**Kick-off: UV-C disinfection robot**

Hospitals and their cleaning contractors want a robot that drives itself through empty rooms with its germicidal lamps burning. They run the machines themselves and pay for every repair, so their technicians must reach battery, fuses and boards with the robot standing on its wheels, and change a tube without tools.

- Volume 400 a year, priced in the middle of the market.
- At most 500 mm across, 1,750 mm high and 60 kg.
- At least 150 W of lamp power, shining all round, with the lamps covering heights from 0.6 to 1.2 m. The hospitals stock T8 tubes: 30 W, G13 caps, 895 mm long.
- 2.5 hours of work on a charge, lamps on.
- At least 0.8 m/s. It turns within its own outline, and stops within 0.6 m on a level floor.
- Ramps of 5 degrees, where it must also hold without power. Door bars 8 mm high.
- It finds its own way, and sees furniture, table edges and stair heads.
- The lamps go out when a person comes near, even if the software hangs. No single welded contact may keep them lit.
- A 200 N shove at 1,340 mm, or a 250 N blow on the emergency stop, breaks nothing.
- It is wiped down with liquid disinfectant, and its own UV-C falls on it.
- It backs on to existing docks: two contacts, 93 and 116 mm above the floor, giving 42 V and 3 A, with an infrared beacon at 179 mm.

We have laser cutting, press brakes, machining, welding, a paint line and an assembly hall. Our suppliers cast, forge, extrude, mould and form plastics, coil springs, cut rubber and foam, and build electronics.

---

**What the brief asks in numbers**

I budget 50 kg, or 490 N. A 5 degree ramp pulls back with 490 × sin 5° = 43 N. The robot draws 290 W, so 2.5 hours takes 725 Wh. A 200 N shove at 1,340 mm puts 182 N m on a column that starts 430 mm up.

**Decisions**

1. **Six upright tubes round one column.** Four tubes give 120 W, which is too little. Five give 150 W with nothing spare, and leave one over from twin ballasts. Six give 180 W on three ballasts. Upright, their glass runs from 479 to 1,356 mm. Lying flat, an 895 mm tube would not fit within 500 mm.

2. **Heavy things low, in a round base.** The 7.2 kg battery (190 × 300 × 72) lies between the wheels, 80 mm above the floor. The base is 450 across. A wider one would stand more firmly but pass less easily between furniture.

3. **Two driven wheels in the middle, four castors.** Two driven wheels and one castor would need no springs. To stand as firmly forward, though, their axle would have to lie 137 mm ahead of the middle, and the robot would sweep a circle of 2 × (225 + 137) = 724 mm when it turns. With the axle in the middle it turns within its outline. The castors stand 160 mm before and behind, as far out as the skirt lets them swivel.

4. **Hub motors.** A geared motor with a belt adds parts to wear and takes the battery's room.
   - Need: ramp 43 N plus 25 N to start at 0.5 m/s², so 68 N × 0.07 m / 2 = 2.4 N m a wheel. The motor is rated at 4.5 N m, and peaks at 13.
   - Holding the ramp takes 1.5 N m a wheel. The power-off brake gives 2.5.
   - The hollow shaft leaves the carrier 26.5 mm from the wheel's middle. At twice the resting load of 115 N, its flatted section (about 260 mm³) sees 23 MPa. The 6002 bearings are rated in kilonewtons.

5. **One swing axle.** Six wheels on an uneven floor need springs, or the driven pair loses grip. Separate vertical slides could bind under a wheel that stands to one side, and would let the column roll. So both aluminium carriers are clamped to one 15 mm shaft, 105 mm ahead of the wheels and 61.5 mm up.
   - Two springs of 2.2 N/mm, shortened by 40 mm, and the axle's own weight put about 230 N on the wheels.
   - Driving forward adds 61.5 / 105 = 0.59 of the pull to that load. Braking takes as much off.
   - Turning on the spot at rated pull loads each pivot bush with 64 × 175 / 117 = 96 N on 15 × 12 mm, or 0.53 MPa.
   - Rubber buffers stop the swing at 7 degrees, which is 13 mm at the wheels.

6. **A bolted stack of steel plates.** A cast chassis needs a tool that 400 a year hardly repays, and a welded frame must be straightened and machined. Laser-cut plates locate each other by tongues and spigots: floor 6 mm, two folded walls of 2 mm, electronics deck 4 mm, column deck 5 mm.

7. **A slot for the lidar.** On the head it would miss low furniture. It sits at the front of a slot below the column deck, and sees 270 degrees. Three hexagon posts carry the column across the slot, all in its blind quarter. At the posts' feet the shove puts 231 N m / 0.211 m = 1,100 N on the front post, which M8 screws hold easily.

8. **An extruded column.** A folded and riveted column would need many brackets. One aluminium section gives six lamp troughs, lips for reflectors, screw ports and cable ways. Counted only as a tube of 68 mm radius and 2.4 mm wall, it sees under 8 MPa in the shove. Three folded legs carry it and the ballasts.

9. **Covers that shed liquid.** They lap like tiles. The dome covers 9.5 mm of the light ring's neck, and the ring laps the deck's edge. The well round the column drains over the dome, and silicone seals its floor. Dome, collar and head are thermoformed ABS, as such tools suit 400 a year, with polyurethane paint against UV-C. The drum is rolled steel and takes knocks. Two aluminium grips are screwed to the dome from inside, front and rear, with their feet bedded in silicone. They are for wheeling the robot, not for lifting it.

10. **Lamps that go out by wire.** Two relays lie in series before the inverter. Each has its own contact of the stop button in its coil circuit. Seven radar sensors, three in the head and four under the dome, break the coils of both relays without software. If they broke only one, a weld in it and a hung program would leave nothing but the stop button. The controller tests each relay alone before lighting. A depth camera under the screen looks down at the floor ahead.

**Making**

- Laser-cut steel or aluminium, folded and tapped in jigs where needed, and mostly powder coated: plates, walls, legs, brackets, tray. Threads are no larger than the sheet is thick.
- Sawn and machined bar: carriers, pivot blocks, clamps, posts, spigots, dome grips.
- Thermoformed and routed: skirt, slot liner, light ring, dome, collar, head shell. They need draft and an open side.
- Injection moulded: the screen housing alone, for its bosses and sharp frame.
- Die-cut: pads, gasket, buffers, collar feet.
- Bought: hub wheels, castors, bushes, battery, computers, driver, converter, inverter, ballasts, tubes and holders, lidar, cameras, sensors, screen, fan, fittings.

**Cables**

- Each motor lead leaves through its hollow shaft and makes a free arch to a clip, so the axle can swing.
- The head's leads rise through the middle of the column. All but that of the presence sensors part at a 24-pole plug. Lamp leads to the upper holders rise at the mouths of the hollow ribs, apart from them.

**Assembly**

1. Floor plate on a stand: front castors, runners, walls.
2. Pivot blocks, shaft, carriers, hub wheels, rear gate with charging contacts.
3. Electronics deck. The springs drop through it, and long screws draw their caps down.
4. Driver, converter, lidar, skirt, rear castors, harness.
5. Slot liner and column deck, then the column, built aside.
6. Light ring, dome with its grips, and collar over the column. The head is too wide for dome and collar to pass, so it follows.
7. Electronics tray, drum, battery, door, tubes.

**Service.** A tube turns a quarter and comes out by hand. Three screws free the door and bare the battery's plug; four more free the gate that holds the battery. Two others free the drum. Two thumb screws release the tray with fuses, control board and computer.

**Check against the brief**

- Size: met without feet, about 455 mm over contacts and screw heads, 1,560 mm high. The feet, when in, must keep within 500 mm. With them out it is missed, at 1,094 mm or more.
- Mass: 50 kg budgeted, to be weighed; the 28 Ah battery and the grips add 0.4 kg. Feet and guard may bring it to 60 kg at most. The wheel springs must grow with them, at 60 kg to 230 × 60 / 50 = 276 N on the wheels; otherwise stopping on the ramp asks a grip of (51 + 60) / (230 − 0.59 × 111) = 0.67.
- Lamps: met, 180 W from 479 to 1,356 mm, with a tube every 60 degrees round the column.
- Running time: met by the sum, to be tested. The pack holds 28 Ah in 10 × 14 cells of 2 Ah: 37 V × 28 Ah / 290 W = 3.57 h new, and 2.86 h aged to 80%. In the same case 20 Ah would give 2.55 h new, but 2.04 h aged, and miss. The price is higher, and a full charge at 3 A takes at least 28 / 3 = 9.3 h instead of 6.7.
- Speed: met, 136 rpm on 140 mm wheels is 1.0 m/s. Turning within the outline: met, as nothing stands more than 228 mm from the middle, about which it turns.
- Stopping: 0.5 m at 1 m/s², to be tested on damp floors. That leaves 0.1 s for the response; if it takes longer, the top speed must come down, and 0.8 m/s leaves 0.35 s.
- Ramp: torque and brakes meet it. Stopping at 1 m/s² on the way down asks the most grip, (43 + 50) / (230 − 0.59 × 93) = 0.53, which is to be tested on damp floors.
- Door bars: the front castors, trailing, carry 260 × 183 / 320 = 149 N and need at most 1.08 times that, 161 N, which is within the motors' peak. The wheels then carry 325 N, which asks a grip of 0.50. To climb the bar themselves they need about 0.52. To be tested forwards. Backwards the pull unloads the wheels, and the target is missed. So the software turns it round to take bars forwards. It needs its own width to turn in, so where a dock stands less than 0.5 m behind a bar, the miss remains, and the buyer must be asked whether such docks can be moved.
- Finding its way and seeing edges: to be tested.
- Person near: the circuit meets it. If either lamp relay welds, the sensors still drop the other, even with the software hung. If a sensor's own contact welds, another looks the same way: each sees 130 degrees, so the three in the head cover 390 and the four under the dome 520. Detection is to be tested, also with any one sensor bridged.
- Shove: missed if the push lasts, as 200 N topples a robot that stands free, and its tubes would break in the fall. No base within 500 mm and 60 kg prevents that. Feet must come out when it stands, to a tipping line 200 × 1,340 / 490 = 547 mm from the middle, and the buyer must allow a width of at least 2 × 547 = 1,094 mm. Four feet would reach √2 × 547 − 225 = 549 mm beyond a base 450 mm across, so they must telescope, and room for them is still to be found. In the frame, the legs' tabs see about 170 MPa and the electronics deck about 125 MPa at the front post, both of S235. That is to be tested, as is the blow on the stop button.
- Wiping and UV-C: to be tested.
- Dock: contact and sensor heights met, at 93, 116 and 179 mm. The supply suits too: ten cells in series fill at 42 V, and 3 A passes the 5 A fuse. Backing on is to be tested.
- Service: met as drawn, with the robot on its wheels and no tool for the tubes; feet and guard must leave it so. Price: not costed, which must be done before release.

**Weak spots to cure**

- It tips easily. At the screen, 1,450 mm up, 260 N × 137 / 1,450 = 25 N can lift a pair of castors, and 490 × 137 / 1,450 = 46 N can topple it. The feet must hold it when it stands; while staff wheel it, or where a dock or furniture is in their way, they are in, and it can still fall. This is unsolved: the buyer must be asked for room for the feet at docks, and a way to steady it while it is wheeled has to be found.
- The tubes stand bare, without a guard, so that nothing shades them. A wire guard that opens by hand must protect them. How it opens, and how stiff it must be to stay off the glass, is still to be worked out; its shade is to be measured.
- There is no bumper. So the presence sensors also trip the driver's quick stop, and it stands before anyone who comes from afar can touch it, though it then waits for passers-by. By then the feet must be out too. From 1 m/s it needs 1 s and 0.5 m, in which a walker covers 1.4 m: someone who steps out less than 1.9 m ahead can still be run into, and the sensors' delay, not yet measured, adds to that distance. It needs a bumper, or must slow down before doors and corners. The key that frees the brakes overrides the sensors' quick stop, or staff could not wheel it, but neither their hold on the lamps nor the stop button. The feet need a warning colour, as people may trip over them.
- Staff may push it by its head. The grips on the dome offer a hold 430 mm up, where it takes 490 × 137 / 430 = 156 N to topple it, not 46 N as at the screen. They are low, and whether staff stoop to them is to be tried. Nor does a steady push on them take it over a door bar 8 mm high: at 260 × 137 / 430 = 83 N the rear castors lift, and the front ones, which then carry 260 N, need 1.08 × 260 = 281 N to climb, but 156 N topples it. How staff get it across is still to be worked out.

The model that follows has neither the feet, with wheel springs to suit, nor the guard yet, and they hold up its release.

design.py (build123d, millimetres) builds the pieces and their assembly, and ends with product, the parts list, where each made piece names the folder of its shop programs. Its other words: bodies: what moves as one, the first standing still; joins: how the copies of a body hold; joints: a tree, each at 0 in the pose drawn; holds_by: the pair that keeps a setting, or hand, or load; stops: copies that meet at the end of a range; rolls: how it runs on the floor; springs: their two ends; cables: drawn only; order: each copy with the way it comes from, and how far; show: about six seconds of the product at work; along: threaded on before the wire is fixed; yearly: how many are made in a year; spec: the ratings, loads, sizes and flows of such a product; drives: what moves each axis. Part 1 of 4:

FILE: design.py
"""Autonomous UV-C disinfection robot. It drives toward +y; its axle lies along x, and the docking panel faces -y."""
import functools
import math

from build123d import *


# ---------------------------------------------------------------- stock
FLOOR_T, PLATE, DECK_T, SHEET, THIN = 6, 5, 4, 3, 2  # steel; it is tapped no larger than it is thick, and bent with an inside radius of one thickness
WALL = 2.5  # thermoformed covers, as drawn down
CLEAR = {3: 3.4, 4: 4.5, 5: 5.5, 6: 6.6, 8: 9}  # clearance holes, ISO 273 medium
PITCH = {3: 0.5, 4: 0.7, 5: 0.8, 6: 1, 8: 1.25}
CLINCH = {5: (6.4, 8.7, 2)}  # self-clinching nuts: hole, body, height
INSERT = {3: 5, 4: 6}  # lengths of the heat-set inserts
COLLAR_WASHER, WASHER, POST_WASHER, EARTH_WASHER = (7, 3.2, 0.5), (10, 5.3, 1), (16, 8.4, 1.6), (8, 4.3, 0.5)  # ISO 7089 M3, M5 and M8; DIN 6798 M4, pressed flat
CABLE_LUGS, CABLE_LUG_T = {3: (6, 3.2, 1.6, 11), 4: (8, 4.3, 2.3, 12)}, 0.8  # DIN 46234: ring, hole, wire, from the hole to the end
CLIP_W, CLIP_T, CLIP_LEGS, CLIP_REACH, STUD_L = 10, 1.2, 2.6, 8, 10  # nylon P-clips on self-clinching studs; the reach is from the bore to the stud
STANDOFF = (4.2, 10)  # self-clinching, M3: across, long
WIDE_STANDOFF = 5.4  # self-clinching, M3 in the body of an M3.5: a shoulder under the 4 mm holes of a mini-ITX board
EDGE, UNIT_THREAD, SOCKET_H, SOCKET_DEEP = 0.5, 8, 8, 4  # lead-in chamfers; in bought units, the depth of threads and the size of sockets
SEAM = 0.2  # between a routed opening and what is bonded in it
TONGUE, TONGUE_PLAY = 20, 0.2  # what locates a piece in a laser-cut plate
SIDES = (-1, 1)  # left, right

# ---------------------------------------------------------------- base covers
BASE_R = 225
SKIRT_Z, SKIRT_TOP, SKIRT_R, SKIRT_DRAFT, SKIRT_ROUND = 47.5, 104, 222.5, 3, 6
DRUM_T, DRUM_Z, DRUM_TOP, LINER_Z = 1.2, 97, 242.5, 243
DIP_Z, WHEEL_DIP = 80, (34, 118)  # the drum's edge dips over each wheel: flat so far from the middle, and back at its height so far
DOOR_BEARING, DOOR_GAP, DOOR_DIP = 137, 0.6, (104, 162)  # the front right half of the drum is a door, whose edge also dips before the battery
BATTERY_NOTCH, BATTERY_NOTCH_Z = 198, 79  # the battery leaves through the skirt here
SLOT_TOP = 272
RING_Z, RING_TOP, RING_DRAFT, RING_ROUND = SLOT_TOP + PLATE, 300, 3, 5
# The covers lie like tiles: the dome laps the light ring's neck, and the ring laps the edge of the column deck
RING_LAP, RING_SHOULDER_Z, RING_NECK, RING_BORE_R, RING_POST_H = 2, 295, (218.5, 301), 186, 30
RING_FLANGE_TOP = RING_Z + RING_POST_H + WALL
DOME_R, DOME_ROUND = 226, 5  # a sphere about the foot of the light ring
# The well round the column drains: its floor is the highest face, and the dome's top falls away from it, under the collar
FOOT_PLATE_TOP, WELL_FLOOR_R, WELL_SCALLOP_D, WELL_FLOOR_ROUND, WELL_PLAY, SEAL_T = 430, 99, 32, 8, 1, 1.5
DOME_SEAT_Z, DOME_SEAT_R, DOME_FLAT_R, DOME_FALL = 426.5, 112, 124, 4  # the dome is screwed hard on to a step of the lower lamp plate
DOME_TOP = DOME_SEAT_Z + WALL
GASKET_R, GASKET_T, GASKET_GAP = DOME_SEAT_R + 0.5, 2, 1.4  # foam on a lower step, whose depth squeezes it by 30%
COLLAR_R, COLLAR_Z, COLLAR_LIP, COLLAR_TOP, COLLAR_TOP_R, COLLAR_BORE_R, COLLAR_DRAFT = 167, 427.5, 4, 450, 123, 114.5, 4
COLLAR_FOOT, COLLAR_SCREW_R, COLLAR_SCREW_TURN, COLLAR_THREAD = (10, 2), 107, 7, 5.5  # each screw stands before a trough, where a driver has room
COLLAR_FLOOR_R, COLLAR_LUG_D = 109, 11  # its floor is cut back to six lugs
COLLAR_FLOOR_TOP = DOME_TOP + COLLAR_FOOT[1] + WALL
# Two grips on the dome, front and rear: degrees up its sphere, thickness and width of the bar, room for fingers, length, foot, turn to each screw, thread
GRIP_RISE, GRIP_BAR, GRIP_GAP, GRIP_L, GRIP_FOOT, GRIP_TURN, GRIP_THREAD = 36, (12, 18), 30, 130, 15, 18, 7
ISLAND_R, ISLAND_APEX, ISLAND_NOSE, ISLAND_CORNER, ISLAND_DRAFT = 195, 162, 62, 25, 5  # fills the lidar's blind quarter

# ---------------------------------------------------------------- rear panel; bearings are degrees from the rear toward +x
SONAR_Z, SONAR_BEARINGS = 223, (0, 152, 208)
DOCK_EYE_Z, DOCK_EYE = 179, 38
VENT_Z, VENTS, VENT_PITCH, VENT_D = 139, 11, 6, 3.5
CONTACT_Z, CONTACT_W, CONTACT_H, CONTACT_T, CONTACT_BEND = (93, 116), 88, 8, 0.5, 1.5
CONTACT_R, CONTACT_ROLL, CONTACT_GAP, CONTACT_SLOT, CONTACT_SLOT_ROUND = 227, 205, 1.5, (98, 12), 1.5  # each strip stands clear of its block, so that it gives
CONTACT_SCREW_Y, CONTACT_LUG_Y, CONTACT_TAIL_Y = (-205, -194), -179, -174  # two screws hold each leg; the lug is bolted to a free tail
BLOCK_Z, BLOCK_TOP, BLOCK_R, BLOCK_POST_H, BLOCK_POST_PITCH = 88, 128, 219, 30, (52, 24)
LIP_R, LIP_H, BLOCK_THREADS = CONTACT_R - CONTACT_T - CONTACT_GAP, 10, {4: 10, 3: 9}  # a lip behind each strip; depths of the threads
BUTTON_Z, BUTTON_BEARING = 69, 4.5  # power button and charging socket, to each side
PORT_Z, PORT_BEARING = 222, 120  # RJ45
# panel fittings: face across, face height, thread, pitch, barrel length, nut across, nut height
FITTINGS = {"sonar": (15, 1.5, 12, 1, 20, 17, 3), "dock eye": (DOCK_EYE, 1.5, 24, 1.5, 22, 30, 4), "button": (28, 2, 19, 1, 20, 25, 3),
            "charge": (28, 2, 19, 1, 17, 25, 3), "rj45": (28, 2, 24, 1.5, 28, 30, 4), "usb": (14, 1.5, 12, 1, 18, 17, 3), "harness": (36, 3, 30, 1.5, 18, 37, 5)}
FITTING_PLAY, DRILLED_PLAY, FITTING_CORE_D, FITTING_CORE_L = 0.8, 0.5, 13, 10  # play in the powder-coated drum, and in the formed covers
MOUTHS = {"rj45": (11.8, 8.3), "usb": (7, 2.5)}  # RJ45 and micro-USB B

# ---------------------------------------------------------------- running gear
WHEEL_D, WHEEL_W, WHEEL_X = 140, 45, 175  # 5.5 inch hub motor
AXLE_Z = WHEEL_D / 2
SHAFT_D, SHAFT_FLATS, SHAFT_BORE, SHAFT_END, SHAFT_SLOT = 15, 12, 7, 52, 15.1
BEARING_D, BEARING_W, BEARING_RACE, BEARING_IN = 32, 9, 20.4, 11  # 6002
HUB_R, HUB_HALF, STATOR_R, SLOTS, MAGNETS = 58, 16, 50, 27, 30
BRAKE_D, BRAKE_BORE, BRAKE_GAP = 62, 41, 0.2
CASTOR_D, CASTOR_W, CASTOR_H, CASTOR_PLATE, CASTOR_T, CASTOR_HOLES, CASTOR_TRAIL = 50, 20, 70, 60, 2, 48, 23
CASTOR_HUB, CASTOR_AXLE, CASTOR_RACE, CASTOR_RACE_H = 25, 6, 40, 8
CASTORS = [(s * x, y) for x, y in ((64, -160), (70, 160)) for s in SIDES]
CASTOR_WELLS = (92, 82), (90, 76)  # in the skirt, long and wide: rear, front
# Both drive wheels trail on one swing axle, and carry 230 N at rest. Their pull adds 0.59 of itself to that, which takes the front castors over
# a 10 mm sill, and braking takes as much off. The castors carry the rest, and stand as far out as the skirt lets them swivel.
PIVOT_Y, PIVOT_Z, SWING = 105, 61.5, 7  # degrees each way, which is 13 at the wheels
PIVOT_PLAY, PIVOT_END_PLAY = 0.04, 0.25  # the pivot shaft has the motor shaft's diameter and flats
BUSH_D, BUSH_L, BUSH_FLANGE, BUSH_T = 17, 12, 23, 1  # wrapped bush, sold oversize for a seat of H7
PIVOT_BLOCK, PIVOT_BLOCK_Z, PIVOT_SCREW_Y = (20, 58, 25), 50.5, 20
CARRIER_X, CARRIER_T, CARRIER_TOP, NOSE_W, CLAMP_SCREW_Y, CLAMP_THREAD, CLAMP_GAP = 136, 25, 110, 46, 15, 17, 0.5
CLAMP_T, CLAMP_L = 10, 50  # flat bar
SPRING_D, SPRING_WIRE, SPRING_COILS, SPRING_FREE = 25, 2.2, 9, 113  # 2.2 N/mm: 89 N as fitted, 60 N at full droop
SPIGOT_D, SPIGOT_H, SPIGOT_LEAD, SPIGOT_THREAD = 20, 6, 2, 9  # one in each end of a spring
# Each spring drops in through the deck once that is screwed down. The screws of its cap bite while it is still free, and so load and unload it.
SPRING_HOLE, SPRING_CAP, SPRING_CAP_SCREW_Y = 26.5, (25, 54), 20
BUFFER_D, BUFFER_T, BUFFER_Y, BUMP_THREAD = 18, 4, 52, 15  # one under and one over each carrier

# ---------------------------------------------------------------- chassis, all of it
FLOOR_Z, FLOOR_R = CASTOR_H, 215
FLOOR_TOP = FLOOR_Z + FLOOR_T
WELL_X, WELL_Y, NOSE_WELL_X, NOSE_WELL_Y, PIVOT_WELL_Y, REAR_NOTCH = (150, 201), 74, 101, 29, (77, 133), (32, -172)
SKIRT_POSTS, SKIRT_POST_H = [(s * x, y) for x, y in ((152, -98), (128, 152)) for s in SIDES], 20
DECK_Z, DECK_R, DECK_NOTCH, DECK_WINDOW, COLUMN_DECK_R = 179, 223, (58, -184), (120, 110), 221
DECK_TOP = DECK_Z + DECK_T
WALL_X, WALL_FOOT_X, WALL_FOOT_Y, WALL_TOP_X, WALL_FLANGE_Z, WALL_TONGUE_Y = 100, 122, 68, 82, 106, (48, 92)
DECK_SCREW_X, DECK_SCREW_Y, DECK_SINK = 90, (-135, -45, 45, 135), (6, 11.3)  # the rear pair lie flush under the tray: hole, countersink
WALL_WINDOW, WALL_CLIP_Y, MOTOR_LEAD_D, MOTOR_LEAD_Z = (110, 44), 75, 5, 125
BATTERY = (190, 300, 72)  # its maker's layout: 10 x 14 cells of size 18650, with 2 Ah and 45 g
RUNNER, RUNNER_T, RUNNER_PLAY, RUNNER_SCREW_X, RUNNER_SCREW_Y, RUNNER_SINK = 25, 4, 0.5, 14, (-105, 0, 105), 10  # the battery slides on two angles
BATTERY_Z = FLOOR_TOP + RUNNER_T
BATTERY_TOP = BATTERY_Z + BATTERY[2]
XT60, XT60_DEEP, XT60_PROUD, XT60_PITCH, BATTERY_LEAD_D, BATTERY_PLUG_Z, BATTERY_GRIP = (15.5, 8.1), 7, 16, 7.2, 4, 132, (70, 18, 14)
PAD, PAD_ROUND, PAD_T, PAD_GAP, PAD_X = 56, 4, 7, 5, 62  # every pad is squeezed by 29%, at which its foam gives 20 kPa
GATE_Y, GATE_Z, GATE_LIP, GATE_PLAY, GATE_WINDOW, GATE_SCREW_Z = BATTERY[1] / 2 + PAD_GAP, 84, 18, 1, (34, 22), (117, 140)  # one at each end of the battery
UNIT_FLANGE, UNIT_PLUG_Z = 4, 18
DRIVER, DRIVER_HOLES, DRIVER_AT = (124, 60, 30), (138, 36), (180, 0)
DRIVER_PLUGS = {"right motor": (1, -12), "left motor": (1, 12), "37 V": (-1, -8), "control": (-1, 10)}  # which end, and how far along it
CONVERTER, CONVERTER_HOLES, CONVERTER_AT = (66, 56, 30), 78, (-178, -20)
CONVERTER_PLUGS = {"37 V": 22, "head": 8, "computer": -8, "lidar": -22}
LUG_R, LUG_W, LUG_IN, LUG_BEARINGS = 209, 24, 199, (122, 160, 302, 340)  # door and drum each hang on the deck by two lugs
COVER_BLOCK, COVER_BLOCK_TURN, COVER_BLOCK_SCREW_R, COVER_THREAD = (20, 40, 25), 88, (191, 203), 9  # one behind each seam of the door, and one between
EAR_R, EAR_Z, EAR, DOOR_SCREW_Z = 210, 162, 24, 172  # the drum's screws lie along its wall, and are reached with the door off
LINER_BEARINGS, LINER_POST_H = (38, 142, 218, 322), 60
POSTS, POST_FLATS, POST_SPIGOT, POST_THREAD = [(0, 106), (-125, -105), (125, -105)], 18, (11, 3.5), 17  # hexagon bar, for a spanner
BOARD_T, BOARD_POST_H = 1.6, 12
BOARD_Z = DECK_TOP + BOARD_POST_H
# Computer and control board ride on a tray, which slides out to the rear. Its forks lie under two shoulder screws, and two thumb screws hold its ears.
TRAY_X, TRAY_Y, TRAY_LEAD, TRAY_ROUND, TRAY_EAR, TRAY_SCREW, TRAY_PIN = (85, 96), (95, -78, -181), 4, 7, (121, 20), (112, -146), (45, 82)
SHOULDER, THUMB = (5.5, 2.5, 8.5, 2.4, 6), (8, 16, 3.5, 9.5, 8)  # DIN 923 M4: shoulder and head, across and high, thread; DIN 464 M4: collar, head, its rim, height, thread
ITX, ITX_AT = 170, (2, 9)
ITX_HOLES = [(ITX / 2 - deep, ITX / 2 - along) for along, deep in ((6.35, 10.16), (163.83, 33.02), (6.35, 165.1), (163.83, 165.1))]  # mini-ITX C, F, H and J; the ports face +x
ITX_PORTS = {"ceiling camera": -50, "depth camera": -25, "head": 0, "network": 25, "lidar": 50}
ITX_PORT_H, ITX_PLUGS = 14, {"12 V": (-56, -62), "serial": (-22, -66)}
BOARD, BOARD_PITCH, BOARD_Y, BOARD_ROUND = (190, 100), (90, 90), -130, 3
BOARD_HOLES = [(k * BOARD_PITCH[0], s * BOARD_PITCH[1] / 2) for k in (-1, 0, 1) for s in SIDES]
BOARD_PLUGS = {"battery": (66, -41), "contacts": (48, -42), "charge": (18, -42), "button": (-12, -44), "dock eye": (-25, -44), "rear sonar": (-41, -44),
               "driver": (74, 39), "control": (50, 44), "inverter": (27, -8), "converter": (15, 39), "stop": (-15, 43), "presence": (-34, 44), "computer": (-56, 44),
               "right sonar": (-74, 44), "left sonar": (-89, 26), "gyro": (-89, 8), "ring": (-89, -14), "fan": (-89, -28)}
LIDAR_PLUGS = {"12 V": (-15, 226), "network": (15, 215)}
GYRO, GYRO_HOLES, GYRO_AT = (30, 36, 14), 46, (-172, 62)
LIDAR, LIDAR_HOLES, LIDAR_Y, LIDAR_Z, LIDAR_HOOD_D, LIDAR_TOP = (60, 60, 45), 40, 186, 196, 54, 270
LIDAR_BRACKET, LIDAR_BRACKET_L, LIDAR_SCREW_X = (32, 52), 50, 44
BATTERY_WAY, MOTOR_WAY = (70, 168), (119, 112)  # their leads go through the deck here, plugs and all
RISER = (70, -121)  # the leads of what stands on the column deck go through it here
HARNESS_AT, HARNESS_NOSE, HARNESS_GRIP, HARNESS_PLUG = (100, -68), 12, 10, ((36, 20), (30, 44), (22, 56))  # the head's leads part here; the plug's ring, body and gland, across and high
HARNESS_D, HARNESS_FLANGE, HARNESS_M, HARNESS_PITCH, HARNESS_L, HARNESS_NUT_D, HARNESS_NUT = FITTINGS["harness"]
HARNESS_WAYS = {"stop": 0, "ceiling camera": 72, "depth camera": 144, "12 V": 216, "network": 288}  # each lead's poles lie at one angle in socket and plug
DECK_VENTS, DECK_VENT_R, DECK_VENT_W, DECK_VENT_ARC = 8, 202, 6, 24  # they let the cooling air out downward, and drain the column deck
FAN_AT, FAN, FAN_T, FAN_HOLES, FAN_BORE, FAN_HUB, FAN_BLADES = (-135, -36), 60, 15, 50, 57, 29, 7
INVERTER, INVERTER_HOLES, INVERTER_INLET, INVERTER_OUTLET_R = (126, 76, 45), (142, 56), (45, -22), 30
INVERTER_EARTH_R, DECK_EARTH, DECK_EARTH_RISE = 42, (30, -78), 14  # one earth lead goes up to the column, one to its deck
LED_R, LED, LED_ANGLE = 213, (6, 12), -66
GROMMETS = {"lead": (12, 8, SHEET, 16), "deck": (25, 19, DECK_T, 28), "core": (30, 24, SHEET, 36), "riser": (35, 28, PLATE, 42)}  # hole, bore, sheet, flange

# ---------------------------------------------------------------- column; angles are degrees from +x
LAMPS, LAMP_R, LAMP_ANGLE = 6, 88, 15
LAMP_ANGLES = [LAMP_ANGLE + 360 / LAMPS * k for k in range(LAMPS)]
RIB_TURN = 180 / LAMPS  # from a lamp to the next rib
RIB_ANGLES = [a + RIB_TURN for a in LAMP_ANGLES]
RIB_R, RIB_W = 95, 42
TROUGH_R, TROUGH_W, TROUGH_LIP, CORE_WALL, PORT_R, PORT_THREAD = 68, 26, 1.5, 2.4, 89, 18
REFLECTOR_T, REFLECTOR_PLAY, REFLECTOR_END_PLAY = 0.5, 0.6, 0.8
EARTH_R, EARTH_ANGLE, EARTH_THREAD = 63.5, LAMP_ANGLES[-1], 10  # a seventh screw port, for the earth leads alone
TUBE_D, TUBE_L, CAP_L, PIN_D, PIN_L, PIN_PITCH = 26, 894.6, 9, 2.4, 7, 12.7  # T8 with G13 caps
HOLDER_D, HOLDER_HOLES, HOLDER_LEAD_D, HOLDER_DETENT = 26, 18, 8, 0.3
LOWER_HOLDER_L, UPPER_HOLDER_L = 40, 24  # they leave the longest tube 1.4 of end play
FOOT_PLATE_R, FOOT_PLATE_T, CORE_LEAD_R, GROMMET_ROOM = 122, 12, 62, 3  # core and holders cover all the holes of this plate
LEG_ANGLES, LEG_R, LEG_W, LEG_TAB_R, LEG_FOOT_R, LEG_SCREW, LEG_NOTCH = LAMP_ANGLES[::2], 96, 120, 66, 133, (120, 44), (52, 385)
BALLAST, BALLAST_HOLES, BALLAST_Z, BALLAST_PLUG_PITCH = (66, 90, 30), 80, 333, 9

# ---------------------------------------------------------------- head
HEAD_Z, HEAD_R, SHOULDER_Z, SHOULDER_R = 1388, 150, 1499, 147
CROWN, CROWN_ROUND, CROWN_TOP = (108, 1531), 80, 1536
BOSS_R, BOSS_TOP_R, HEIGHT = 29, 26, 1560
HEAD_FLOOR_R, HEAD_EARTH_Y = 146.5, -120
TOP_PLATE_Z, TOP_PLATE_FLAT = HEAD_Z + THIN, 98
TOP_PLATE_TOP = TOP_PLATE_Z + SHEET
STOP_Y, STOP_Z, STOP_WELL_D, STOP_WELL_DRAFT = -71, 1520, 42, 12
STOP_D, STOP_COLLAR, STOP_HEAD, STOP_RISE, STOP_TRAVEL, STOP_BARREL, STOP_DEEP = 16, (20, 5), (30, 14), 27, 4, 9.5, 28
USB_Z = 1450
SCREEN_AT, SCREEN_TILT, HOUSING, HOUSING_ROUND, HOUSING_DEEP, HOUSING_DRAFT = (0, 155, 1472), 28, (190, 106), 12, (71, 40), 0.5
SCREEN, SCREEN_WINDOW, SCREEN_BOSSES, SCREEN_BOSS_D = (165, 100, 6), (156, 88), (174, 56), 8  # 7 inch panel
SCREEN_PAD, SCREEN_PAD_PITCH = 16, (144, 54)
SCREEN_BOSS_H = SCREEN[2] + PAD_GAP
TABLET, TABLET_HOLES, SCREEN_LEAD_X = (100, 60), (92, 52), 66  # interface computer
TABLET_PLUGS = {"12 V": (12, -16), "network": (-12, -16), "speaker": (-34, 12), "usb": (-34, -10), "screen": (36, 0)}
CAMERA, CAMERA_HOLES, CAMERA_Z, CAMERA_EYE_D, WINDOW_D, WINDOW_T = (34, 34, 20), 24, 1510, 30, 40, 2
CAMERA_BRACKET, CAMERA_BRACKET_W, CAMERA_SCREW = (-48, -26, 20), 40, (-38, 11)
# The depth camera looks 62 degrees down, out of the underside of the screen housing: at the floor up to 2.3 m ahead, and at all that stands on it
DEPTH_CAMERA, DEPTH_HOLES, DEPTH_THREAD, DEPTH_DEEP, DEPTH_WINDOW = (60, 17, 11), 44, 5, 24, (52, 13)
BUNDLE_D, BUNDLE_Z = 12, 1436  # the head's six leads hang from a clip on the camera bracket
RADAR, RADAR_HOLES, RADAR_R, RADAR_BEARINGS, RADAR_PLUG_Z = (24, 16, 40), 40, 119, (0, 120, 240), 30  # they look for people through the shell
LOW_RADAR_R, LOW_RADAR_BEARINGS = 196, (90, 180, 270, 0)  # four more look through the dome, and see the floor from 140 beside the base
END_LINK_D, END_LINK_PITCH, END_LINK_PROUD = 0.9, 6, 10  # the wire link in the last sensor's second socket
SPEAKER_R, SPEAKER_ANGLE, SPEAKER, SPEAKER_H, SPEAKER_HOLES, GRILLE_D, GRILLE_PITCH = 121, RIB_ANGLES[-1], 40, 20, 33, 3.5, 6.5
BOND_BEARINGS, BOND_R, BOND = (-115, -40, 40, 115), 138, (24, 14, 131)  # blocks bonded in the shell: width, height, inner radius

# ---------------------------------------------------------------- sizes that follow
DRUM_IN = BASE_R - DRUM_T
DOOR_FACE_R = math.sqrt(DRUM_IN**2 - (COVER_BLOCK[0] / 2) ** 2)
SHAFT_FLAT_X = CARRIER_X - CARRIER_T / 2
PIVOT_X = SHAFT_FLAT_X - PIVOT_END_PLAY - BUSH_T - PIVOT_BLOCK[0] / 2
NOSES = [(0, AXLE_Z), (PIVOT_Y, PIVOT_Z)]  # the shafts that a carrier clamps
NOSE_DROP, CLAMP_DROP = SHAFT_FLATS / 2 - CLAMP_GAP, SHAFT_FLATS / 2 + CLAMP_T
BUFFER_RISE, TILTED = (PIVOT_Y - BUFFER_Y + BUFFER_D / 2) * math.tan(math.radians(SWING)), math.cos(math.radians(SWING))
BRIDGE_Z = round(PIVOT_Z + (FLOOR_TOP + BUFFER_T + BUFFER_RISE - PIVOT_Z) * TILTED, 1)
BUMP_L = round(DECK_Z - BUFFER_T - BUFFER_RISE - PIVOT_Z - (CARRIER_TOP - PIVOT_Z) / TILTED, 1)
RUNNER_X = BATTERY[0] / 2 + RUNNER_PLAY + RUNNER_T
WALL_Y, GATE_BEND_Z = GATE_Y - 2 * THIN, BATTERY_TOP + GATE_PLAY - THIN
BLOCK_BACK = -GATE_Y - THIN - BLOCK_POST_H
POST_L = SLOT_TOP - DECK_TOP
LEG_TOP = FOOT_PLATE_TOP - FOOT_PLATE_T
SPRING_L = DECK_TOP - CARRIER_TOP
CORE_L = HEAD_Z - FOOT_PLATE_TOP
TUBE_Z = FOOT_PLATE_TOP + LOWER_HOLDER_L
SCREEN_BRACKET = (HOUSING[0] - 2 * WALL - 0.6, SCREEN_BOSSES[1] + 14)
DEPTH_TAB_Y, DEPTH_TAB_Z = SCREEN_BRACKET[1] / 2 + 2 * THIN, DEPTH_DEEP - WALL - SCREEN_BOSS_H
UP, DOWN = (Align.CENTER, Align.CENTER, Align.MIN), (Align.CENTER, Align.CENTER, Align.MAX)
FLIP = Rot(180, 0, 0)


# ================================================================ drawing aids
def tan(degrees):
    return math.tan(math.radians(degrees))


def polar(r, degrees):
    return r * math.cos(math.radians(degrees)), r * math.sin(math.radians(degrees))


def turned(point, degrees):
    return tuple(Vector(point).rotate(Axis.Z, degrees))[:len(point)]


def grid(size, at=(0, 0)):
    """The four corners of a rectangular hole pattern."""
    return [(at[0] + s * size[0] / 2, at[1] + t * size[1] / 2) for s in SIDES for t in SIDES]


def outline(corners):
    """A closed sketch through corners (x, y) or (x, y, radius)."""
    points = [Vector(c[:2]) for c in corners]
    arcs = []
    for corner, before, point, after in zip(corners, points[-1:] + points, points, points[1:] + points[:1]):
        back, on = (before - point).normalized(), (after - point).normalized()
        reach = sum(corner[2:]) / tan(back.get_angle(on) / 2)
        arcs.append((point + back * reach, -back, point + on * reach))
    edges = [Edge.make_tangent_arc(*arc) for arc in arcs if (arc[0] - arc[2]).length > 1e-6]
    edges += [Edge.make_line(a[2], b[0]) for a, b in zip(arcs, arcs[1:] + arcs[:1]) if (a[2] - b[0]).length > 1e-6]
    face = Face(Wire(edges))
    return Sketch([face if face.normal_at().Z > 0 else -face])


def inset(corners, by):
    """An open run of corners moved to its left; each radius keeps its centre."""
    points = [Vector(c[:2]) for c in corners]
    ways = [(b - a).normalized() for a, b in zip(points, points[1:])]
    moved = []
    for corner, point, before, after in zip(corners, points, ways[:1] + ways, ways + ways[-1:]):
        point += Vector(0, 0, 1).cross(before + after) * (by / (1 + before.dot(after)))
        moved.append((point.X, point.Y, *[r - by * math.copysign(1, before.cross(after).Z) for r in corner[2:]]))
    return moved


def folded(run, thickness):
    """The section of a folded sheet that lies to the left of a run of corners."""
    points = [Vector(p) for p in run]
    bends = [(*p, thickness * (2 if (b - a).cross(c - b).Z > 0 else 1)) for p, a, b, c in zip(run[1:], points, points[1:], points[2:])]
    near = [run[0], *bends, run[-1]]
    return outline(near + inset(near, thickness)[::-1])


def round_body(run, wall=0, past=0):
    """A solid of revolution under a run of corners (r, z) from rim to axis. With wall, the room inside, which goes past the rim."""
    rising = math.copysign(1, run[1][1] - run[0][1])
    (r0, z0), *rest = inset(run, wall * rising)
    rim = run[0][1] - rising * past
    with BuildPart() as body:
        revolve(Plane.XZ * outline([(0, rim), (r0 + (rest[0][0] - r0) * (rim - z0) / (rest[0][1] - z0), rim), *rest]), Axis.Z)
    return body.part


def on_wall(bearing, r, z, lean=0):
    """A plane on a round wall, its z pointing out; lean tips it upward."""
    return Plane(Rot(0, 0, bearing) * Pos(0, -r, z) * Rot(90 - lean, 0, 0))


def on_skirt(bearing):
    return on_wall(bearing, SKIRT_R - (SKIRT_TOP - BUTTON_Z) * tan(SKIRT_DRAFT), BUTTON_Z, -SKIRT_DRAFT)


def on_dome(bearing, out=0):
    """A plane on the dome's sphere, at the height of the grips."""
    r, rise = polar(DOME_R + out, GRIP_RISE)
    return on_wall(bearing, r, RING_Z + rise, GRIP_RISE)


def holes(points, d):
    """A sketch of like holes."""
    with BuildSketch() as sketch:
        with Locations(*points):
            Circle(d / 2)
    return sketch.sketch


def fitting_hole(kind):
    return FITTINGS[kind][2] + (DRILLED_PLAY if kind in ("button", "charge", "usb") else FITTING_PLAY)


def core_drill(m):
    return round(m - PITCH[m] + 0.01, 1)


# ================================================================ hole patterns and seats that pieces share
CASTOR_SCREWS = [p for at in CASTORS for p in grid((CASTOR_HOLES, CASTOR_HOLES), at)]
PIVOT_SCREWS = [(s * PIVOT_X, PIVOT_Y + t * PIVOT_SCREW_Y) for s in SIDES for t in SIDES]  # they also hold the side walls' front feet
WALL_SCREWS = [(x, -y) for x, y in PIVOT_SCREWS]
RUNNER_SCREWS = [(s * (RUNNER_X - RUNNER_SCREW_X), y) for s in SIDES for y in RUNNER_SCREW_Y]
GATE_SCREWS = [(s * PIVOT_X, z) for s in SIDES for z in GATE_SCREW_Z]
SPRINGS, BUFFERS = ([(s * CARRIER_X, y) for s in (1, -1)] for y in (0, BUFFER_Y))
DECK_SCREWS = [(s * DECK_SCREW_X, y) for s in SIDES for y in DECK_SCREW_Y]
FLUSH_SCREWS, PROUD_SCREWS = ([(s * DECK_SCREW_X, y) for s in SIDES for y in ys] for ys in (DECK_SCREW_Y[:1], DECK_SCREW_Y[1:]))
SPRING_CAP_SCREWS = [(x, y + s * SPRING_CAP_SCREW_Y) for x, y in SPRINGS for s in SIDES]
TRAY_SCREWS, TRAY_PINS = ([(s * x, y) for s in SIDES] for x, y in (TRAY_SCREW, TRAY_PIN))
DECK_WAYS = [BATTERY_WAY, *((s * MOTOR_WAY[0], MOTOR_WAY[1]) for s in SIDES)]
COVER_BEARINGS = [DOOR_BEARING + k * COVER_BLOCK_TURN for k in (-1, 1, 0)]
COVER_BLOCK_SCREWS = [polar(r, b - 90) for b in COVER_BEARINGS for r in COVER_BLOCK_SCREW_R]
LINER_POSTS = [polar(LUG_R, b - 90) for b in LINER_BEARINGS]
BLOCK_POSTS = grid(BLOCK_POST_PITCH, (0, (BLOCK_Z + BLOCK_TOP) / 2))
ITX_POSTS = [(ITX_AT[0] + x, ITX_AT[1] + y) for x, y in ITX_HOLES]
BOARD_POSTS = [(x, BOARD_Y + y) for x, y in BOARD_HOLES]
GYRO_SCREWS = [(GYRO_AT[0], GYRO_AT[1] + s * GYRO_HOLES / 2) for s in SIDES]
UNIT_SCREWS = grid(DRIVER_HOLES[::-1], DRIVER_AT) + [(CONVERTER_AT[0], CONVERTER_AT[1] + s * CONVERTER_HOLES / 2) for s in SIDES]
LIDAR_FEET = [(s * LIDAR_SCREW_X, LIDAR_Y) for s in SIDES]
LEG_SCREWS = [turned((LEG_SCREW[0], s * LEG_SCREW[1]), a) for a in LEG_ANGLES for s in SIDES]
RING_HOLES = [turned((s * RADAR_HOLES / 2, -LOW_RADAR_R), b) for b in LOW_RADAR_BEARINGS for s in SIDES]  # the low presence sensors share the light ring's screws
FAN_SCREWS = grid((FAN_HOLES, FAN_HOLES), FAN_AT)
PORTS = [polar(PORT_R, a) for a in RIB_ANGLES]
LAMP_POINTS = [polar(LAMP_R, a) for a in LAMP_ANGLES]
HOLDER_SCREWS = [turned((LAMP_R, s * HOLDER_HOLES / 2), a) for a in LAMP_ANGLES for s in SIDES]
CORE_LEADS = [polar(CORE_LEAD_R, a) for a in RIB_ANGLES]
COLLAR_SCREWS = [polar(COLLAR_SCREW_R, a + COLLAR_SCREW_TURN) for a in LAMP_ANGLES]
EARTH_PORT = polar(EARTH_R, EARTH_ANGLE)
HEAD_EARTH = (EARTH_PORT[0], HEAD_EARTH_Y)
WALL_STUD_Z, BUNDLE_STUD_Y = MOTOR_LEAD_Z + MOTOR_LEAD_D / 2 + CLIP_REACH, BUNDLE_D / 2 + CLIP_REACH
BOND_SCREWS = [polar(BOND_R, b - 90) for b in BOND_BEARINGS]
CAMERA_FEET = [(CAMERA_SCREW[0], s * CAMERA_SCREW[1]) for s in SIDES]
BALLAST_SCREWS = [(s * BALLAST_HOLES / 2, 0) for s in SIDES]
CAMERA_SCREWS = [(0, s * CAMERA_HOLES / 2) for s in SIDES]
DEPTH_SCREWS = [(s * DEPTH_HOLES / 2, 0) for s in SIDES]
RADAR_SCREWS = [turned((s * RADAR_HOLES / 2, -RADAR_R), b) for b in RADAR_BEARINGS for s in SIDES]
CONTACT_SCREWS = [Pos(s * CONTACT_W / 2, y, z) * Rot(0, s * 90, 0) for s in SIDES for y in CONTACT_SCREW_Y for z in CONTACT_Z]
FLOOR_TAPS = {4: SKIRT_POSTS + RUNNER_SCREWS, 5: CASTOR_SCREWS, 6: WALL_SCREWS}
DECK_TAPS = {3: GYRO_SCREWS, 4: LIDAR_FEET + LINER_POSTS + UNIT_SCREWS + SPRING_CAP_SCREWS + TRAY_SCREWS + TRAY_PINS}
COLUMN_DECK_TAPS = {3: RING_HOLES, 4: FAN_SCREWS + grid(INVERTER_HOLES) + [DECK_EARTH], 5: LEG_SCREWS}
SPEAKER_SCREWS = [turned(p, SPEAKER_ANGLE) for p in grid((SPEAKER_HOLES, SPEAKER_HOLES), (SPEAKER_R, 0))]
DRIVER_SEAT, CONVERTER_SEAT = Pos(*DRIVER_AT, DECK_TOP) * Rot(0, 0, 90), Pos(*CONVERTER_AT, DECK_TOP) * Rot(0, 0, -90)
BATTERY_SOCKET = on_wall(180, BATTERY[1] / 2, BATTERY_PLUG_Z)
DOOR_SCREWS = [on_wall(b, BASE_R, DOOR_SCREW_Z) for b in COVER_BEARINGS]
SONAR_SEATS = [on_wall(b, BASE_R, SONAR_Z) for b in SONAR_BEARINGS]
DOCK_EYE_SEAT, PORT_SEAT = on_wall(0, BASE_R, DOCK_EYE_Z), on_wall(PORT_BEARING, BASE_R, PORT_Z)
BUTTON_SEAT, CHARGE_SEAT = on_skirt(-BUTTON_BEARING), on_skirt(BUTTON_BEARING)
GRIP_SEATS = [on_dome(b + s * GRIP_TURN, -WALL - 0.05).location * FLIP for b in (0, 180) for s in SIDES]  # of the grips' screws, inside the dome: rear, front
HEAD_TAPER = (HEAD_R - SHOULDER_R) / (SHOULDER_Z - HEAD_Z)
USB_SEAT = on_wall(0, HEAD_R - (USB_Z - HEAD_Z) * HEAD_TAPER, USB_Z, math.degrees(math.atan(HEAD_TAPER)))
SCREEN_FACE = on_wall(180, SCREEN_AT[1], SCREEN_AT[2], SCREEN_TILT)
DEPTH_TAB = Plane((0, DEPTH_TAB_Y, DEPTH_TAB_Z), (1, 0, 0), (0, 1, 0))  # on the screen bracket
HARNESS_SEAT = Plane((*HARNESS_AT, RING_Z))


# ================================================================ base covers
SKIRT_RUN = [(SKIRT_R, SKIRT_TOP), (SKIRT_R - (SKIRT_TOP - SKIRT_Z) * tan(SKIRT_DRAFT), SKIRT_Z, SKIRT_ROUND), (0, SKIRT_Z)]
RING_RUN = [(BASE_R, RING_Z - RING_LAP), (BASE_R - (RING_SHOULDER_Z - RING_Z + RING_LAP) * tan(RING_DRAFT), RING_SHOULDER_Z, 2 * WALL), (*RING_NECK, WALL),
            (RING_NECK[0] - (RING_FLANGE_TOP - RING_NECK[1]) * tan(RING_DRAFT), RING_FLANGE_TOP, RING_ROUND), (0, RING_FLANGE_TOP)]
COLLAR_RUN = [(COLLAR_R, COLLAR_Z), (COLLAR_R - COLLAR_LIP * tan(COLLAR_DRAFT), COLLAR_Z + COLLAR_LIP, 5), (COLLAR_TOP_R, COLLAR_TOP, 6), (COLLAR_BORE_R, COLLAR_TOP, 5),
              (COLLAR_BORE_R - (COLLAR_TOP - COLLAR_FLOOR_TOP) * tan(COLLAR_DRAFT), COLLAR_FLOOR_TOP, WALL), (0, COLLAR_FLOOR_TOP)]


def both_sides(corners):
    """An outline on the right, and its mirror image."""
    with BuildSketch() as sketch:
        add(outline(corners))
        mirror(about=Plane.YZ)
    return sketch.sketch


def skirt_openings():
    inner, (middle, outer) = SHAFT_FLAT_X - 3, WELL_X
    with BuildSketch() as openings:
        add(both_sides([(inner, -NOSE_WELL_Y - 1, 6), (middle, -NOSE_WELL_Y - 1, 6), (middle, -WELL_Y, 6), (outer, -WELL_Y, 10), (outer, WELL_Y, 10),
                        (middle + 1, WELL_Y, 6), (middle + 1, PIVOT_WELL_Y[1] + 2, 6), (inner, PIVOT_WELL_Y[1] + 2, 6)]))
        for (long, wide), castors in zip(CASTOR_WELLS, (CASTORS[:2], CASTORS[2:])):  # the skirt passes a wheel that is turned inward
            with Locations(*[(x, y - math.copysign(long - wide, y) / 2) for x, y in castors]):
                SlotOverall(long, wide, rotation=90)
    return openings.sketch


SKIRT_NOTCHES = {"the lower charging contact": (0, CONTACT_SLOT[0], CONTACT_Z[0] - CONTACT_SLOT[1] / 2), "the battery": (180, BATTERY_NOTCH, BATTERY_NOTCH_Z)}  # bearing, width, foot


def make_skirt():
    with BuildPart() as skirt:
        add(round_body(SKIRT_RUN))
        add(round_body(SKIRT_RUN, WALL, 1), mode=Mode.SUBTRACT)
        extrude(skirt_openings(), SKIRT_Z + 2 * WALL, mode=Mode.SUBTRACT)
        extrude(holes(SKIRT_POSTS, CLEAR[4]), SKIRT_TOP, mode=Mode.SUBTRACT)
        for bearing, width, foot in SKIRT_NOTCHES.values():
            with BuildSketch(on_wall(bearing, BASE_R, SKIRT_TOP)):
                RectangleRounded(width, 2 * (SKIRT_TOP - foot), CONTACT_SLOT_ROUND)
            extrude(amount=-40, mode=Mode.SUBTRACT)
        with Locations(BUTTON_SEAT, CHARGE_SEAT):
            Cylinder(fitting_hole("button") / 2, 4 * WALL, mode=Mode.SUBTRACT)
    return skirt.part


def under_edge(flat, end):
    """What lies under the drum's lower edge, to both sides of a dip."""
    with BuildSketch() as room:
        with BuildLine():
            middle = ((flat + end) / 2, (DIP_Z + DRUM_Z) / 2)
            TangentArc((flat, DIP_Z), middle, tangent=(1, 0))
            TangentArc((end, DRUM_Z), middle, tangent=(-1, 0))
            Polyline((end, DRUM_Z), (BASE_R + 1, DRUM_Z), (BASE_R + 1, DIP_Z - 1), (flat, DIP_Z - 1), (flat, DIP_Z))
        make_face()
        mirror(about=Plane.YZ)
    return room.sketch


def half_drum(bearing):
    """The half about a bearing. It comes off sideways, with the robot on its wheels."""
    with BuildPart() as under:
        extrude(Plane.YZ * under_edge(*WHEEL_DIP), BASE_R + 1, both=True)
        with Locations((0, WHEEL_DIP[1])):
            Box(2 * DOOR_DIP[1], BASE_R, 2 * DRUM_TOP, align=(Align.CENTER, Align.MIN, Align.CENTER), mode=Mode.SUBTRACT)
        extrude(Plane.XZ.offset(-WHEEL_DIP[1]) * under_edge(*DOOR_DIP), -BASE_R)
    with BuildPart() as half:
        with BuildSketch(Plane.XY.offset(DIP_Z)):
            Circle(BASE_R)
            Circle(DRUM_IN, mode=Mode.SUBTRACT)
            with PolarLocations(DOOR_GAP / 2, 1, bearing - 90):
                Rectangle(2 * BASE_R, 3 * BASE_R, align=(Align.MIN, Align.CENTER), mode=Mode.INTERSECT)
        extrude(amount=DRUM_TOP - DIP_Z)
        add(under.part, mode=Mode.SUBTRACT)
    return half.part


DRUM_HOLES = [(0, SONAR_Z, fitting_hole("sonar")), (0, DOCK_EYE_Z, fitting_hole("dock eye"))]  # bearing, height, diameter
DOOR_HOLES = [*((b, SONAR_Z, fitting_hole("sonar")) for b in SONAR_BEARINGS[1:]), (PORT_BEARING, PORT_Z, fitting_hole("rj45")), *((b, DOOR_SCREW_Z, CLEAR[4]) for b in COVER_BEARINGS)]


def make_drum():
    with BuildPart() as drum:
        add(half_drum(DOOR_BEARING + 180))
        with BuildSketch(on_wall(0, BASE_R + 1, 0)):
            with Locations(*[(0, z) for z in CONTACT_Z]):
                RectangleRounded(*CONTACT_SLOT, CONTACT_SLOT_ROUND)
            with Locations((0, VENT_Z)):
                with GridLocations(VENT_PITCH, 0, VENTS, 1):
                    Circle(VENT_D / 2)
        extrude(amount=-20, mode=Mode.SUBTRACT)
        for bearing, z, d in DRUM_HOLES:
            with Locations(on_wall(bearing, BASE_R, z)):
                Cylinder(d / 2, 10, mode=Mode.SUBTRACT)
    return drum.part


def make_door():
    with BuildPart() as door:
        add(half_drum(DOOR_BEARING))
        for bearing, z, d in DOOR_HOLES:
            with Locations(on_wall(bearing, BASE_R, z)):
                Cylinder(d / 2, 10, mode=Mode.SUBTRACT)
    return door.part


def island(wall):
    """The liner's face (wall = 0), or the room under it: a flat with a raised sector."""
    foot, top = LINER_Z + WALL - wall, SLOT_TOP - 0.5 - wall
    with BuildSketch(Plane.XY.offset(foot)) as plan:
        Circle(ISLAND_R - wall)
        with Locations((0, ISLAND_APEX - wall * math.sqrt(2))):
            Rectangle(4 * ISLAND_R, 4 * ISLAND_R, rotation=45, align=(Align.MAX, Align.MAX), mode=Mode.INTERSECT)
        fillet(plan.vertices().sort_by(Axis.Y)[-1], ISLAND_NOSE - wall)
        fillet(plan.vertices().filter_by(lambda v: abs(v.X) > ISLAND_APEX and v.Y < -1), ISLAND_CORNER - wall)
    with BuildPart() as body:
        extrude(plan.sketch, top - foot)
        draft(body.faces().filter_by(Axis.Z, reverse=True), Plane.XY.offset(foot), ISLAND_DRAFT)
        fillet(body.edges().group_by(Axis.Z)[-1], 2 * WALL - wall)
        with Locations((0, 0, foot)):
            Cylinder(BASE_R + 4 * wall, WALL, align=DOWN)
        fillet(body.faces().filter_by(Axis.Z).sort_by(Axis.Z)[1].inner_wires()[0].edges(), WALL + wall)
    return body.part


def liner_openings():
    with BuildSketch() as openings:
        add(holes(POSTS, POST_FLATS + 5))
        add(holes([FAN_AT], FAN_BORE + 3))
        add(holes([RISER], GROMMETS["riser"][3] + 8))
        add(holes([HARNESS_AT], HARNESS_NUT_D + 5))
    return openings.sketch


def lidar_notch():
    """The lidar slides out forward through it; its own case closes it from below."""
    with BuildSketch() as notch:
        with Locations((0, LIDAR_Y)):
            SlotCenterPoint((0, BASE_R - LIDAR_Y), (0, 0), LIDAR_HOOD_D + 2)
    return notch.sketch


def make_slot_liner():
    with BuildPart() as liner:
        add(island(0))
        add(island(WALL), mode=Mode.SUBTRACT)
        extrude(liner_openings(), SLOT_TOP, mode=Mode.SUBTRACT)
        extrude(lidar_notch(), SLOT_TOP, mode=Mode.SUBTRACT)
        extrude(holes(LINER_POSTS, CLEAR[4]), SLOT_TOP, mode=Mode.SUBTRACT)
    return liner.part


def make_light_ring():
    with BuildPart() as ring:
        add(round_body(RING_RUN))
        add(round_body(RING_RUN, WALL, 1), mode=Mode.SUBTRACT)
        Cylinder(RING_BORE_R, RING_FLANGE_TOP, align=UP, mode=Mode.SUBTRACT)
        extrude(holes(RING_HOLES, CLEAR[3]), RING_FLANGE_TOP, mode=Mode.SUBTRACT)
    return ring.part


def well_floor(by=0):
    """The raised middle of the lower lamp plate, on which core and holders stand; by grows it."""
    with BuildSketch() as floor:
        Circle(WELL_FLOOR_R + by)
        add(holes(LAMP_POINTS, WELL_SCALLOP_D + 2 * by))
        corners = floor.vertices().filter_by(lambda v: abs(math.hypot(v.X, v.Y) - WELL_FLOOR_R - by) < 1e-3 and abs(v.Y) > 1e-3)
        fillet(corners, WELL_FLOOR_ROUND - by)
    return floor.sketch


def column_opening():
    """Lets the dome pass over the ribs and the lamp holders, and centres it on the well's floor."""
    return well_floor(WELL_PLAY)


def collar_opening():
    with BuildSketch() as opening:
        Circle(COLLAR_FLOOR_R)
        add(holes(COLLAR_SCREWS, COLLAR_LUG_D), mode=Mode.SUBTRACT)
        fillet(opening.vertices().filter_by(lambda v: abs(math.hypot(v.X, v.Y) - COLLAR_FLOOR_R) < 1e-3 and abs(v.Y) > 1e-3), 3.5)
    return opening.sketch


def dome_body(wall=0, past=0):
    top = [(DOME_R, DOME_TOP - (DOME_R - DOME_FLAT_R) * tan(DOME_FALL)), (DOME_FLAT_R, DOME_TOP), (0, DOME_TOP)]
    with BuildPart() as body:
        with BuildSketch(Plane.XZ) as section:
            with Locations((0, RING_Z)):
                Circle(DOME_R - wall)
            add(outline([(0, RING_TOP - past), (DOME_R, RING_TOP - past), *inset(top, wall)]), mode=Mode.INTERSECT)
            fillet(section.vertices().filter_by(lambda v: v.Y > RING_TOP + 1).sort_by(Axis.X)[-1], DOME_ROUND - wall)
        revolve(axis=Axis.Z)
    return body.part


def make_dome():
    with BuildPart() as dome:
        add(dome_body())
        add(dome_body(WALL, 1), mode=Mode.SUBTRACT)
        extrude(column_opening(), COLLAR_TOP, mode=Mode.SUBTRACT)
        extrude(holes(COLLAR_SCREWS, CLEAR[3]), COLLAR_TOP, mode=Mode.SUBTRACT)
        with Locations(*GRIP_SEATS):
            Cylinder(CLEAR[4] / 2, 4 * WALL, mode=Mode.SUBTRACT)
    return dome.part


def make_dome_grip():
    """A bow for the hand, here on the dome's -y side. Its feet take the dome's curve, and are bedded in a film of silicone."""
    (thick, wide), inner = GRIP_BAR, DOME_R + GRIP_GAP
    foot, half, leaning = wide / 2 - 1, wide / 2, Pos(0, RING_Z) * Rot(0, 0, GRIP_RISE)
    feet = outline([(DOME_R - 5, -foot), (inner + thick / 2, -foot), (inner + thick / 2, foot), (DOME_R - 5, foot)])
    bar = outline([(inner, -half, 4), (inner + thick, -half, 4), (inner + thick, half, 4), (inner, half, 4)])
    with BuildPart() as grip:
        revolve(Plane.XZ * (leaning * feet), Axis.Z)
        Box(GRIP_L - 2 * GRIP_FOOT, 4 * BASE_R, 2 * HEIGHT, mode=Mode.SUBTRACT)
        with Locations((0, 0, RING_Z)):
            Sphere(DOME_R + 0.02, mode=Mode.SUBTRACT)
        revolve(Plane.XZ * (leaning * bar), Axis.Z)
        Box(GRIP_L, 2 * BASE_R, 2 * HEIGHT, align=(Align.CENTER, Align.MAX, Align.CENTER), mode=Mode.INTERSECT)
        with Locations(*GRIP_SEATS[:2]):
            add(blind_thread(4, WALL + GRIP_THREAD), mode=Mode.SUBTRACT)
    return grip.part


def make_well_gasket():
    return make_ring(2 * FOOT_PLATE_R, 2 * GASKET_R, GASKET_T)


def make_collar():
    with BuildPart() as collar:
        add(round_body(COLLAR_RUN))
        add(round_body(COLLAR_RUN, WALL, 1), mode=Mode.SUBTRACT)
        extrude(collar_opening(), COLLAR_TOP, mode=Mode.SUBTRACT)
        extrude(holes(COLLAR_SCREWS, CLEAR[3]), COLLAR_TOP, mode=Mode.SUBTRACT)
    return collar.part

def make_collar_foot():
    """Cemented under the collar at each screw; the well empties between them."""
    return make_ring(COLLAR_FOOT[0], CLEAR[3], COLLAR_FOOT[1])


# ================================================================ column
def trough(by=0):
    """The wall of a lamp's trough, from rib to rib, about the +x axis; by moves it toward the lamp."""
    mouth = Vector(turned((RIB_R, -RIB_W / 2 + TROUGH_LIP), RIB_TURN))
    foot = Vector(TROUGH_R, TROUGH_W / 2)
    lip = mouth - (mouth - foot).normalized() * 2 * CORE_WALL
    return inset([(lip.X, lip.Y), (foot.X, foot.Y, 3), (foot.X, -foot.Y, 3), (lip.X, -lip.Y)], by)


def core_corners():
    """The extrusion's outline and its hollow: six ribs, and six troughs whose lips keep the reflectors in."""
    edge = turned((RIB_R, -RIB_W / 2), RIB_TURN)
    wall, lip = trough(), trough(TROUGH_LIP)[0]
    outside = [(*edge, 1), (*lip, 0.5), wall[0] + (0.4,), wall[1]]
    outside += [(x, -y, r) for x, y, r in outside[::-1]]
    rib_end = Vector(turned((RIB_R, RIB_W), RIB_TURN)) - Vector(edge)
    mouth = turned((RIB_R, -RIB_W / 2 + TROUGH_LIP), RIB_TURN)
    back = inset([tuple(Vector(mouth) + rib_end)[:2], mouth, wall[1], wall[2]], -CORE_WALL)
    inside = [(*back[1], 1), back[2]]
    inside += [(x, -y, r) for x, y, r in inside[::-1]]
    return [[(*turned((x, y), a), r) for a in LAMP_ANGLES for x, y, r in run[::-1]] for run in (outside, inside)]


def core_section():
    outside, inside = core_corners()
    with BuildSketch() as section:
        add(outline(outside))
        add(outline(inside), mode=Mode.SUBTRACT)
        for m, r, wall, count, angle in ((6, PORT_R, RIB_R, LAMPS, RIB_ANGLES[0]), (4, EARTH_R, TROUGH_R, 1, EARTH_ANGLE)):
            with PolarLocations(r, count, angle):  # screw ports, open toward the axis
                Circle(m / 2 + CORE_WALL)
                Rectangle(wall - r - 1, m + 2 * CORE_WALL, align=(Align.MIN, Align.CENTER))
                Circle(core_drill(m) / 2, mode=Mode.SUBTRACT)
                Rectangle(m + 1, 0.4 * m, align=(Align.MAX, Align.CENTER), mode=Mode.SUBTRACT)
    return section.sketch


def make_column_core():
    with BuildPart() as core:
        extrude(core_section(), CORE_L, dir=(0, 0, 1))
        for z, align in ((0, UP), (CORE_L, DOWN)):
            with Locations(*[(*p, z) for p in PORTS]):
                Cylinder(3, PORT_THREAD, align=align, mode=Mode.SUBTRACT)  # M6
            with Locations((*EARTH_PORT, z)):
                Cylinder(2, EARTH_THREAD, align=align, mode=Mode.SUBTRACT)  # M4
    return core.part


def make_well_seal():
    """Silicone, poured on the well's floor round the foot of the core and of each holder."""
    with BuildPart() as seal:
        with BuildSketch():
            add(well_floor())
            add([outline(core_corners()[0]), holes(LAMP_POINTS, HOLDER_D)], mode=Mode.SUBTRACT)
        extrude(amount=SEAL_T)
    return seal.part


# ================================================================ head
HEAD_RUN = [(HEAD_R, HEAD_Z), (SHOULDER_R, SHOULDER_Z, 8), (*CROWN, CROWN_ROUND), (BOSS_R, CROWN_TOP, 3), (BOSS_TOP_R, HEIGHT, 5), (0, HEIGHT)]


def head_body(wall=0, past=0):
    """Drum, crown and camera boss, with the well in which the stop button sits."""
    well = [(STOP_WELL_D / 2 + (HEIGHT - STOP_Z) * tan(STOP_WELL_DRAFT), HEIGHT), (STOP_WELL_D / 2, STOP_Z, 3), (0, STOP_Z)]
    with BuildPart() as body:
        add(round_body(HEAD_RUN, wall, past))
        with Locations((0, STOP_Y)):
            add(round_body(well, -wall), mode=Mode.SUBTRACT)
        rim = body.edges(Select.LAST).filter_by(lambda e: e.geom_type == GeomType.BSPLINE and e.bounding_box().min.Z > STOP_Z + 4)
        fillet(rim, 2 * WALL - wall)
    return body.part


def screen_opening():
    with BuildSketch() as opening:
        grown = HOUSING_DEEP[0] * tan(HOUSING_DRAFT) + SEAM
        RectangleRounded(HOUSING[0] + 2 * grown, HOUSING[1] + 2 * grown, HOUSING_ROUND + grown)
    return opening.sketch


def make_head_shell():
    with BuildPart() as shell:
        add(head_body())
        add(head_body(WALL, 1), mode=Mode.SUBTRACT)
        extrude(SCREEN_FACE.offset(20) * screen_opening(), -20 - HOUSING_DEEP[0], mode=Mode.SUBTRACT)
        with Locations((0, 0, HEIGHT)):
            Cylinder(CAMERA_EYE_D / 2, 4 * WALL, mode=Mode.SUBTRACT)
        with Locations((0, STOP_Y, STOP_Z)):
            Cylinder((STOP_D + DRILLED_PLAY) / 2, 4 * WALL, mode=Mode.SUBTRACT)
        with Locations(USB_SEAT):
            Cylinder(fitting_hole("usb") / 2, 4 * WALL, mode=Mode.SUBTRACT)
    return shell.part


def housing_body(wall=0):
    with BuildPart() as body:
        with BuildSketch(Plane.XY.offset(-wall)):
            RectangleRounded(HOUSING[0] - 2 * wall, HOUSING[1] - 2 * wall, HOUSING_ROUND - wall)
        extrude(amount=-HOUSING_DEEP[0])
        draft(body.faces().filter_by(Axis.Z, reverse=True), Plane.XY.offset(-wall), HOUSING_DRAFT * (2 if wall else 1))
        fillet(body.edges().group_by(Axis.Z)[-1], 0.7 if wall else 1.5)
    return body.part


def behind_housing():
    """What lies behind the housing's back edge; its walls are shorter at the top."""
    deep, shallow = HOUSING_DEEP
    with BuildPart() as room:
        with BuildSketch(Plane.YZ):
            Polygon((-HOUSING[1], -2 * deep), (HOUSING[1], -2 * deep), (HOUSING[1], -shallow), (HOUSING[1] / 2 - HOUSING_ROUND, -shallow),
                    (2 * HOUSING_ROUND - HOUSING[1] / 2, -deep), (-HOUSING[1], -deep), align=None)
        extrude(amount=HOUSING[0], both=True)
    return room.part


def depth_window(reach):
    """The depth camera's way out, through the housing's lower wall."""
    with BuildPart() as way:
        with BuildSketch(Plane((0, 2 * WALL - HOUSING[1] / 2, -DEPTH_DEEP), (1, 0, 0), (0, -1, 0))):
            RectangleRounded(*DEPTH_WINDOW, 3)
        extrude(amount=reach)
    return way.part


def make_screen_housing():
    """Its face lies on z = 0, and its walls reach back through the head shell."""
    with BuildPart() as housing:
        add(housing_body())
        add([housing_body(WALL), behind_housing(), depth_window(4 * WALL)], mode=Mode.SUBTRACT)
        with BuildSketch(Plane.XY.offset(-WALL)):  # a rib ties each boss to the wall
            with Locations(*grid((HOUSING[0] - 2 * WALL - 2, SCREEN_BOSSES[1]))):
                Rectangle(4, 1.5)
        extrude(amount=-WALL)
        with Locations(*[(*p, -WALL) for p in grid(SCREEN_BOSSES)]):  # the bosses locate the screen and carry its bracket
            Cone(SCREEN_BOSS_D / 2, SCREEN_BOSS_D / 2 + 0.2, SCREEN_BOSS_H, align=DOWN)
            Cone(2, 1.9, SCREEN_BOSS_H, align=DOWN, mode=Mode.SUBTRACT)
        with BuildSketch():
            RectangleRounded(*SCREEN_WINDOW, 2)
        extrude(amount=-WALL, mode=Mode.SUBTRACT)
    return housing.part
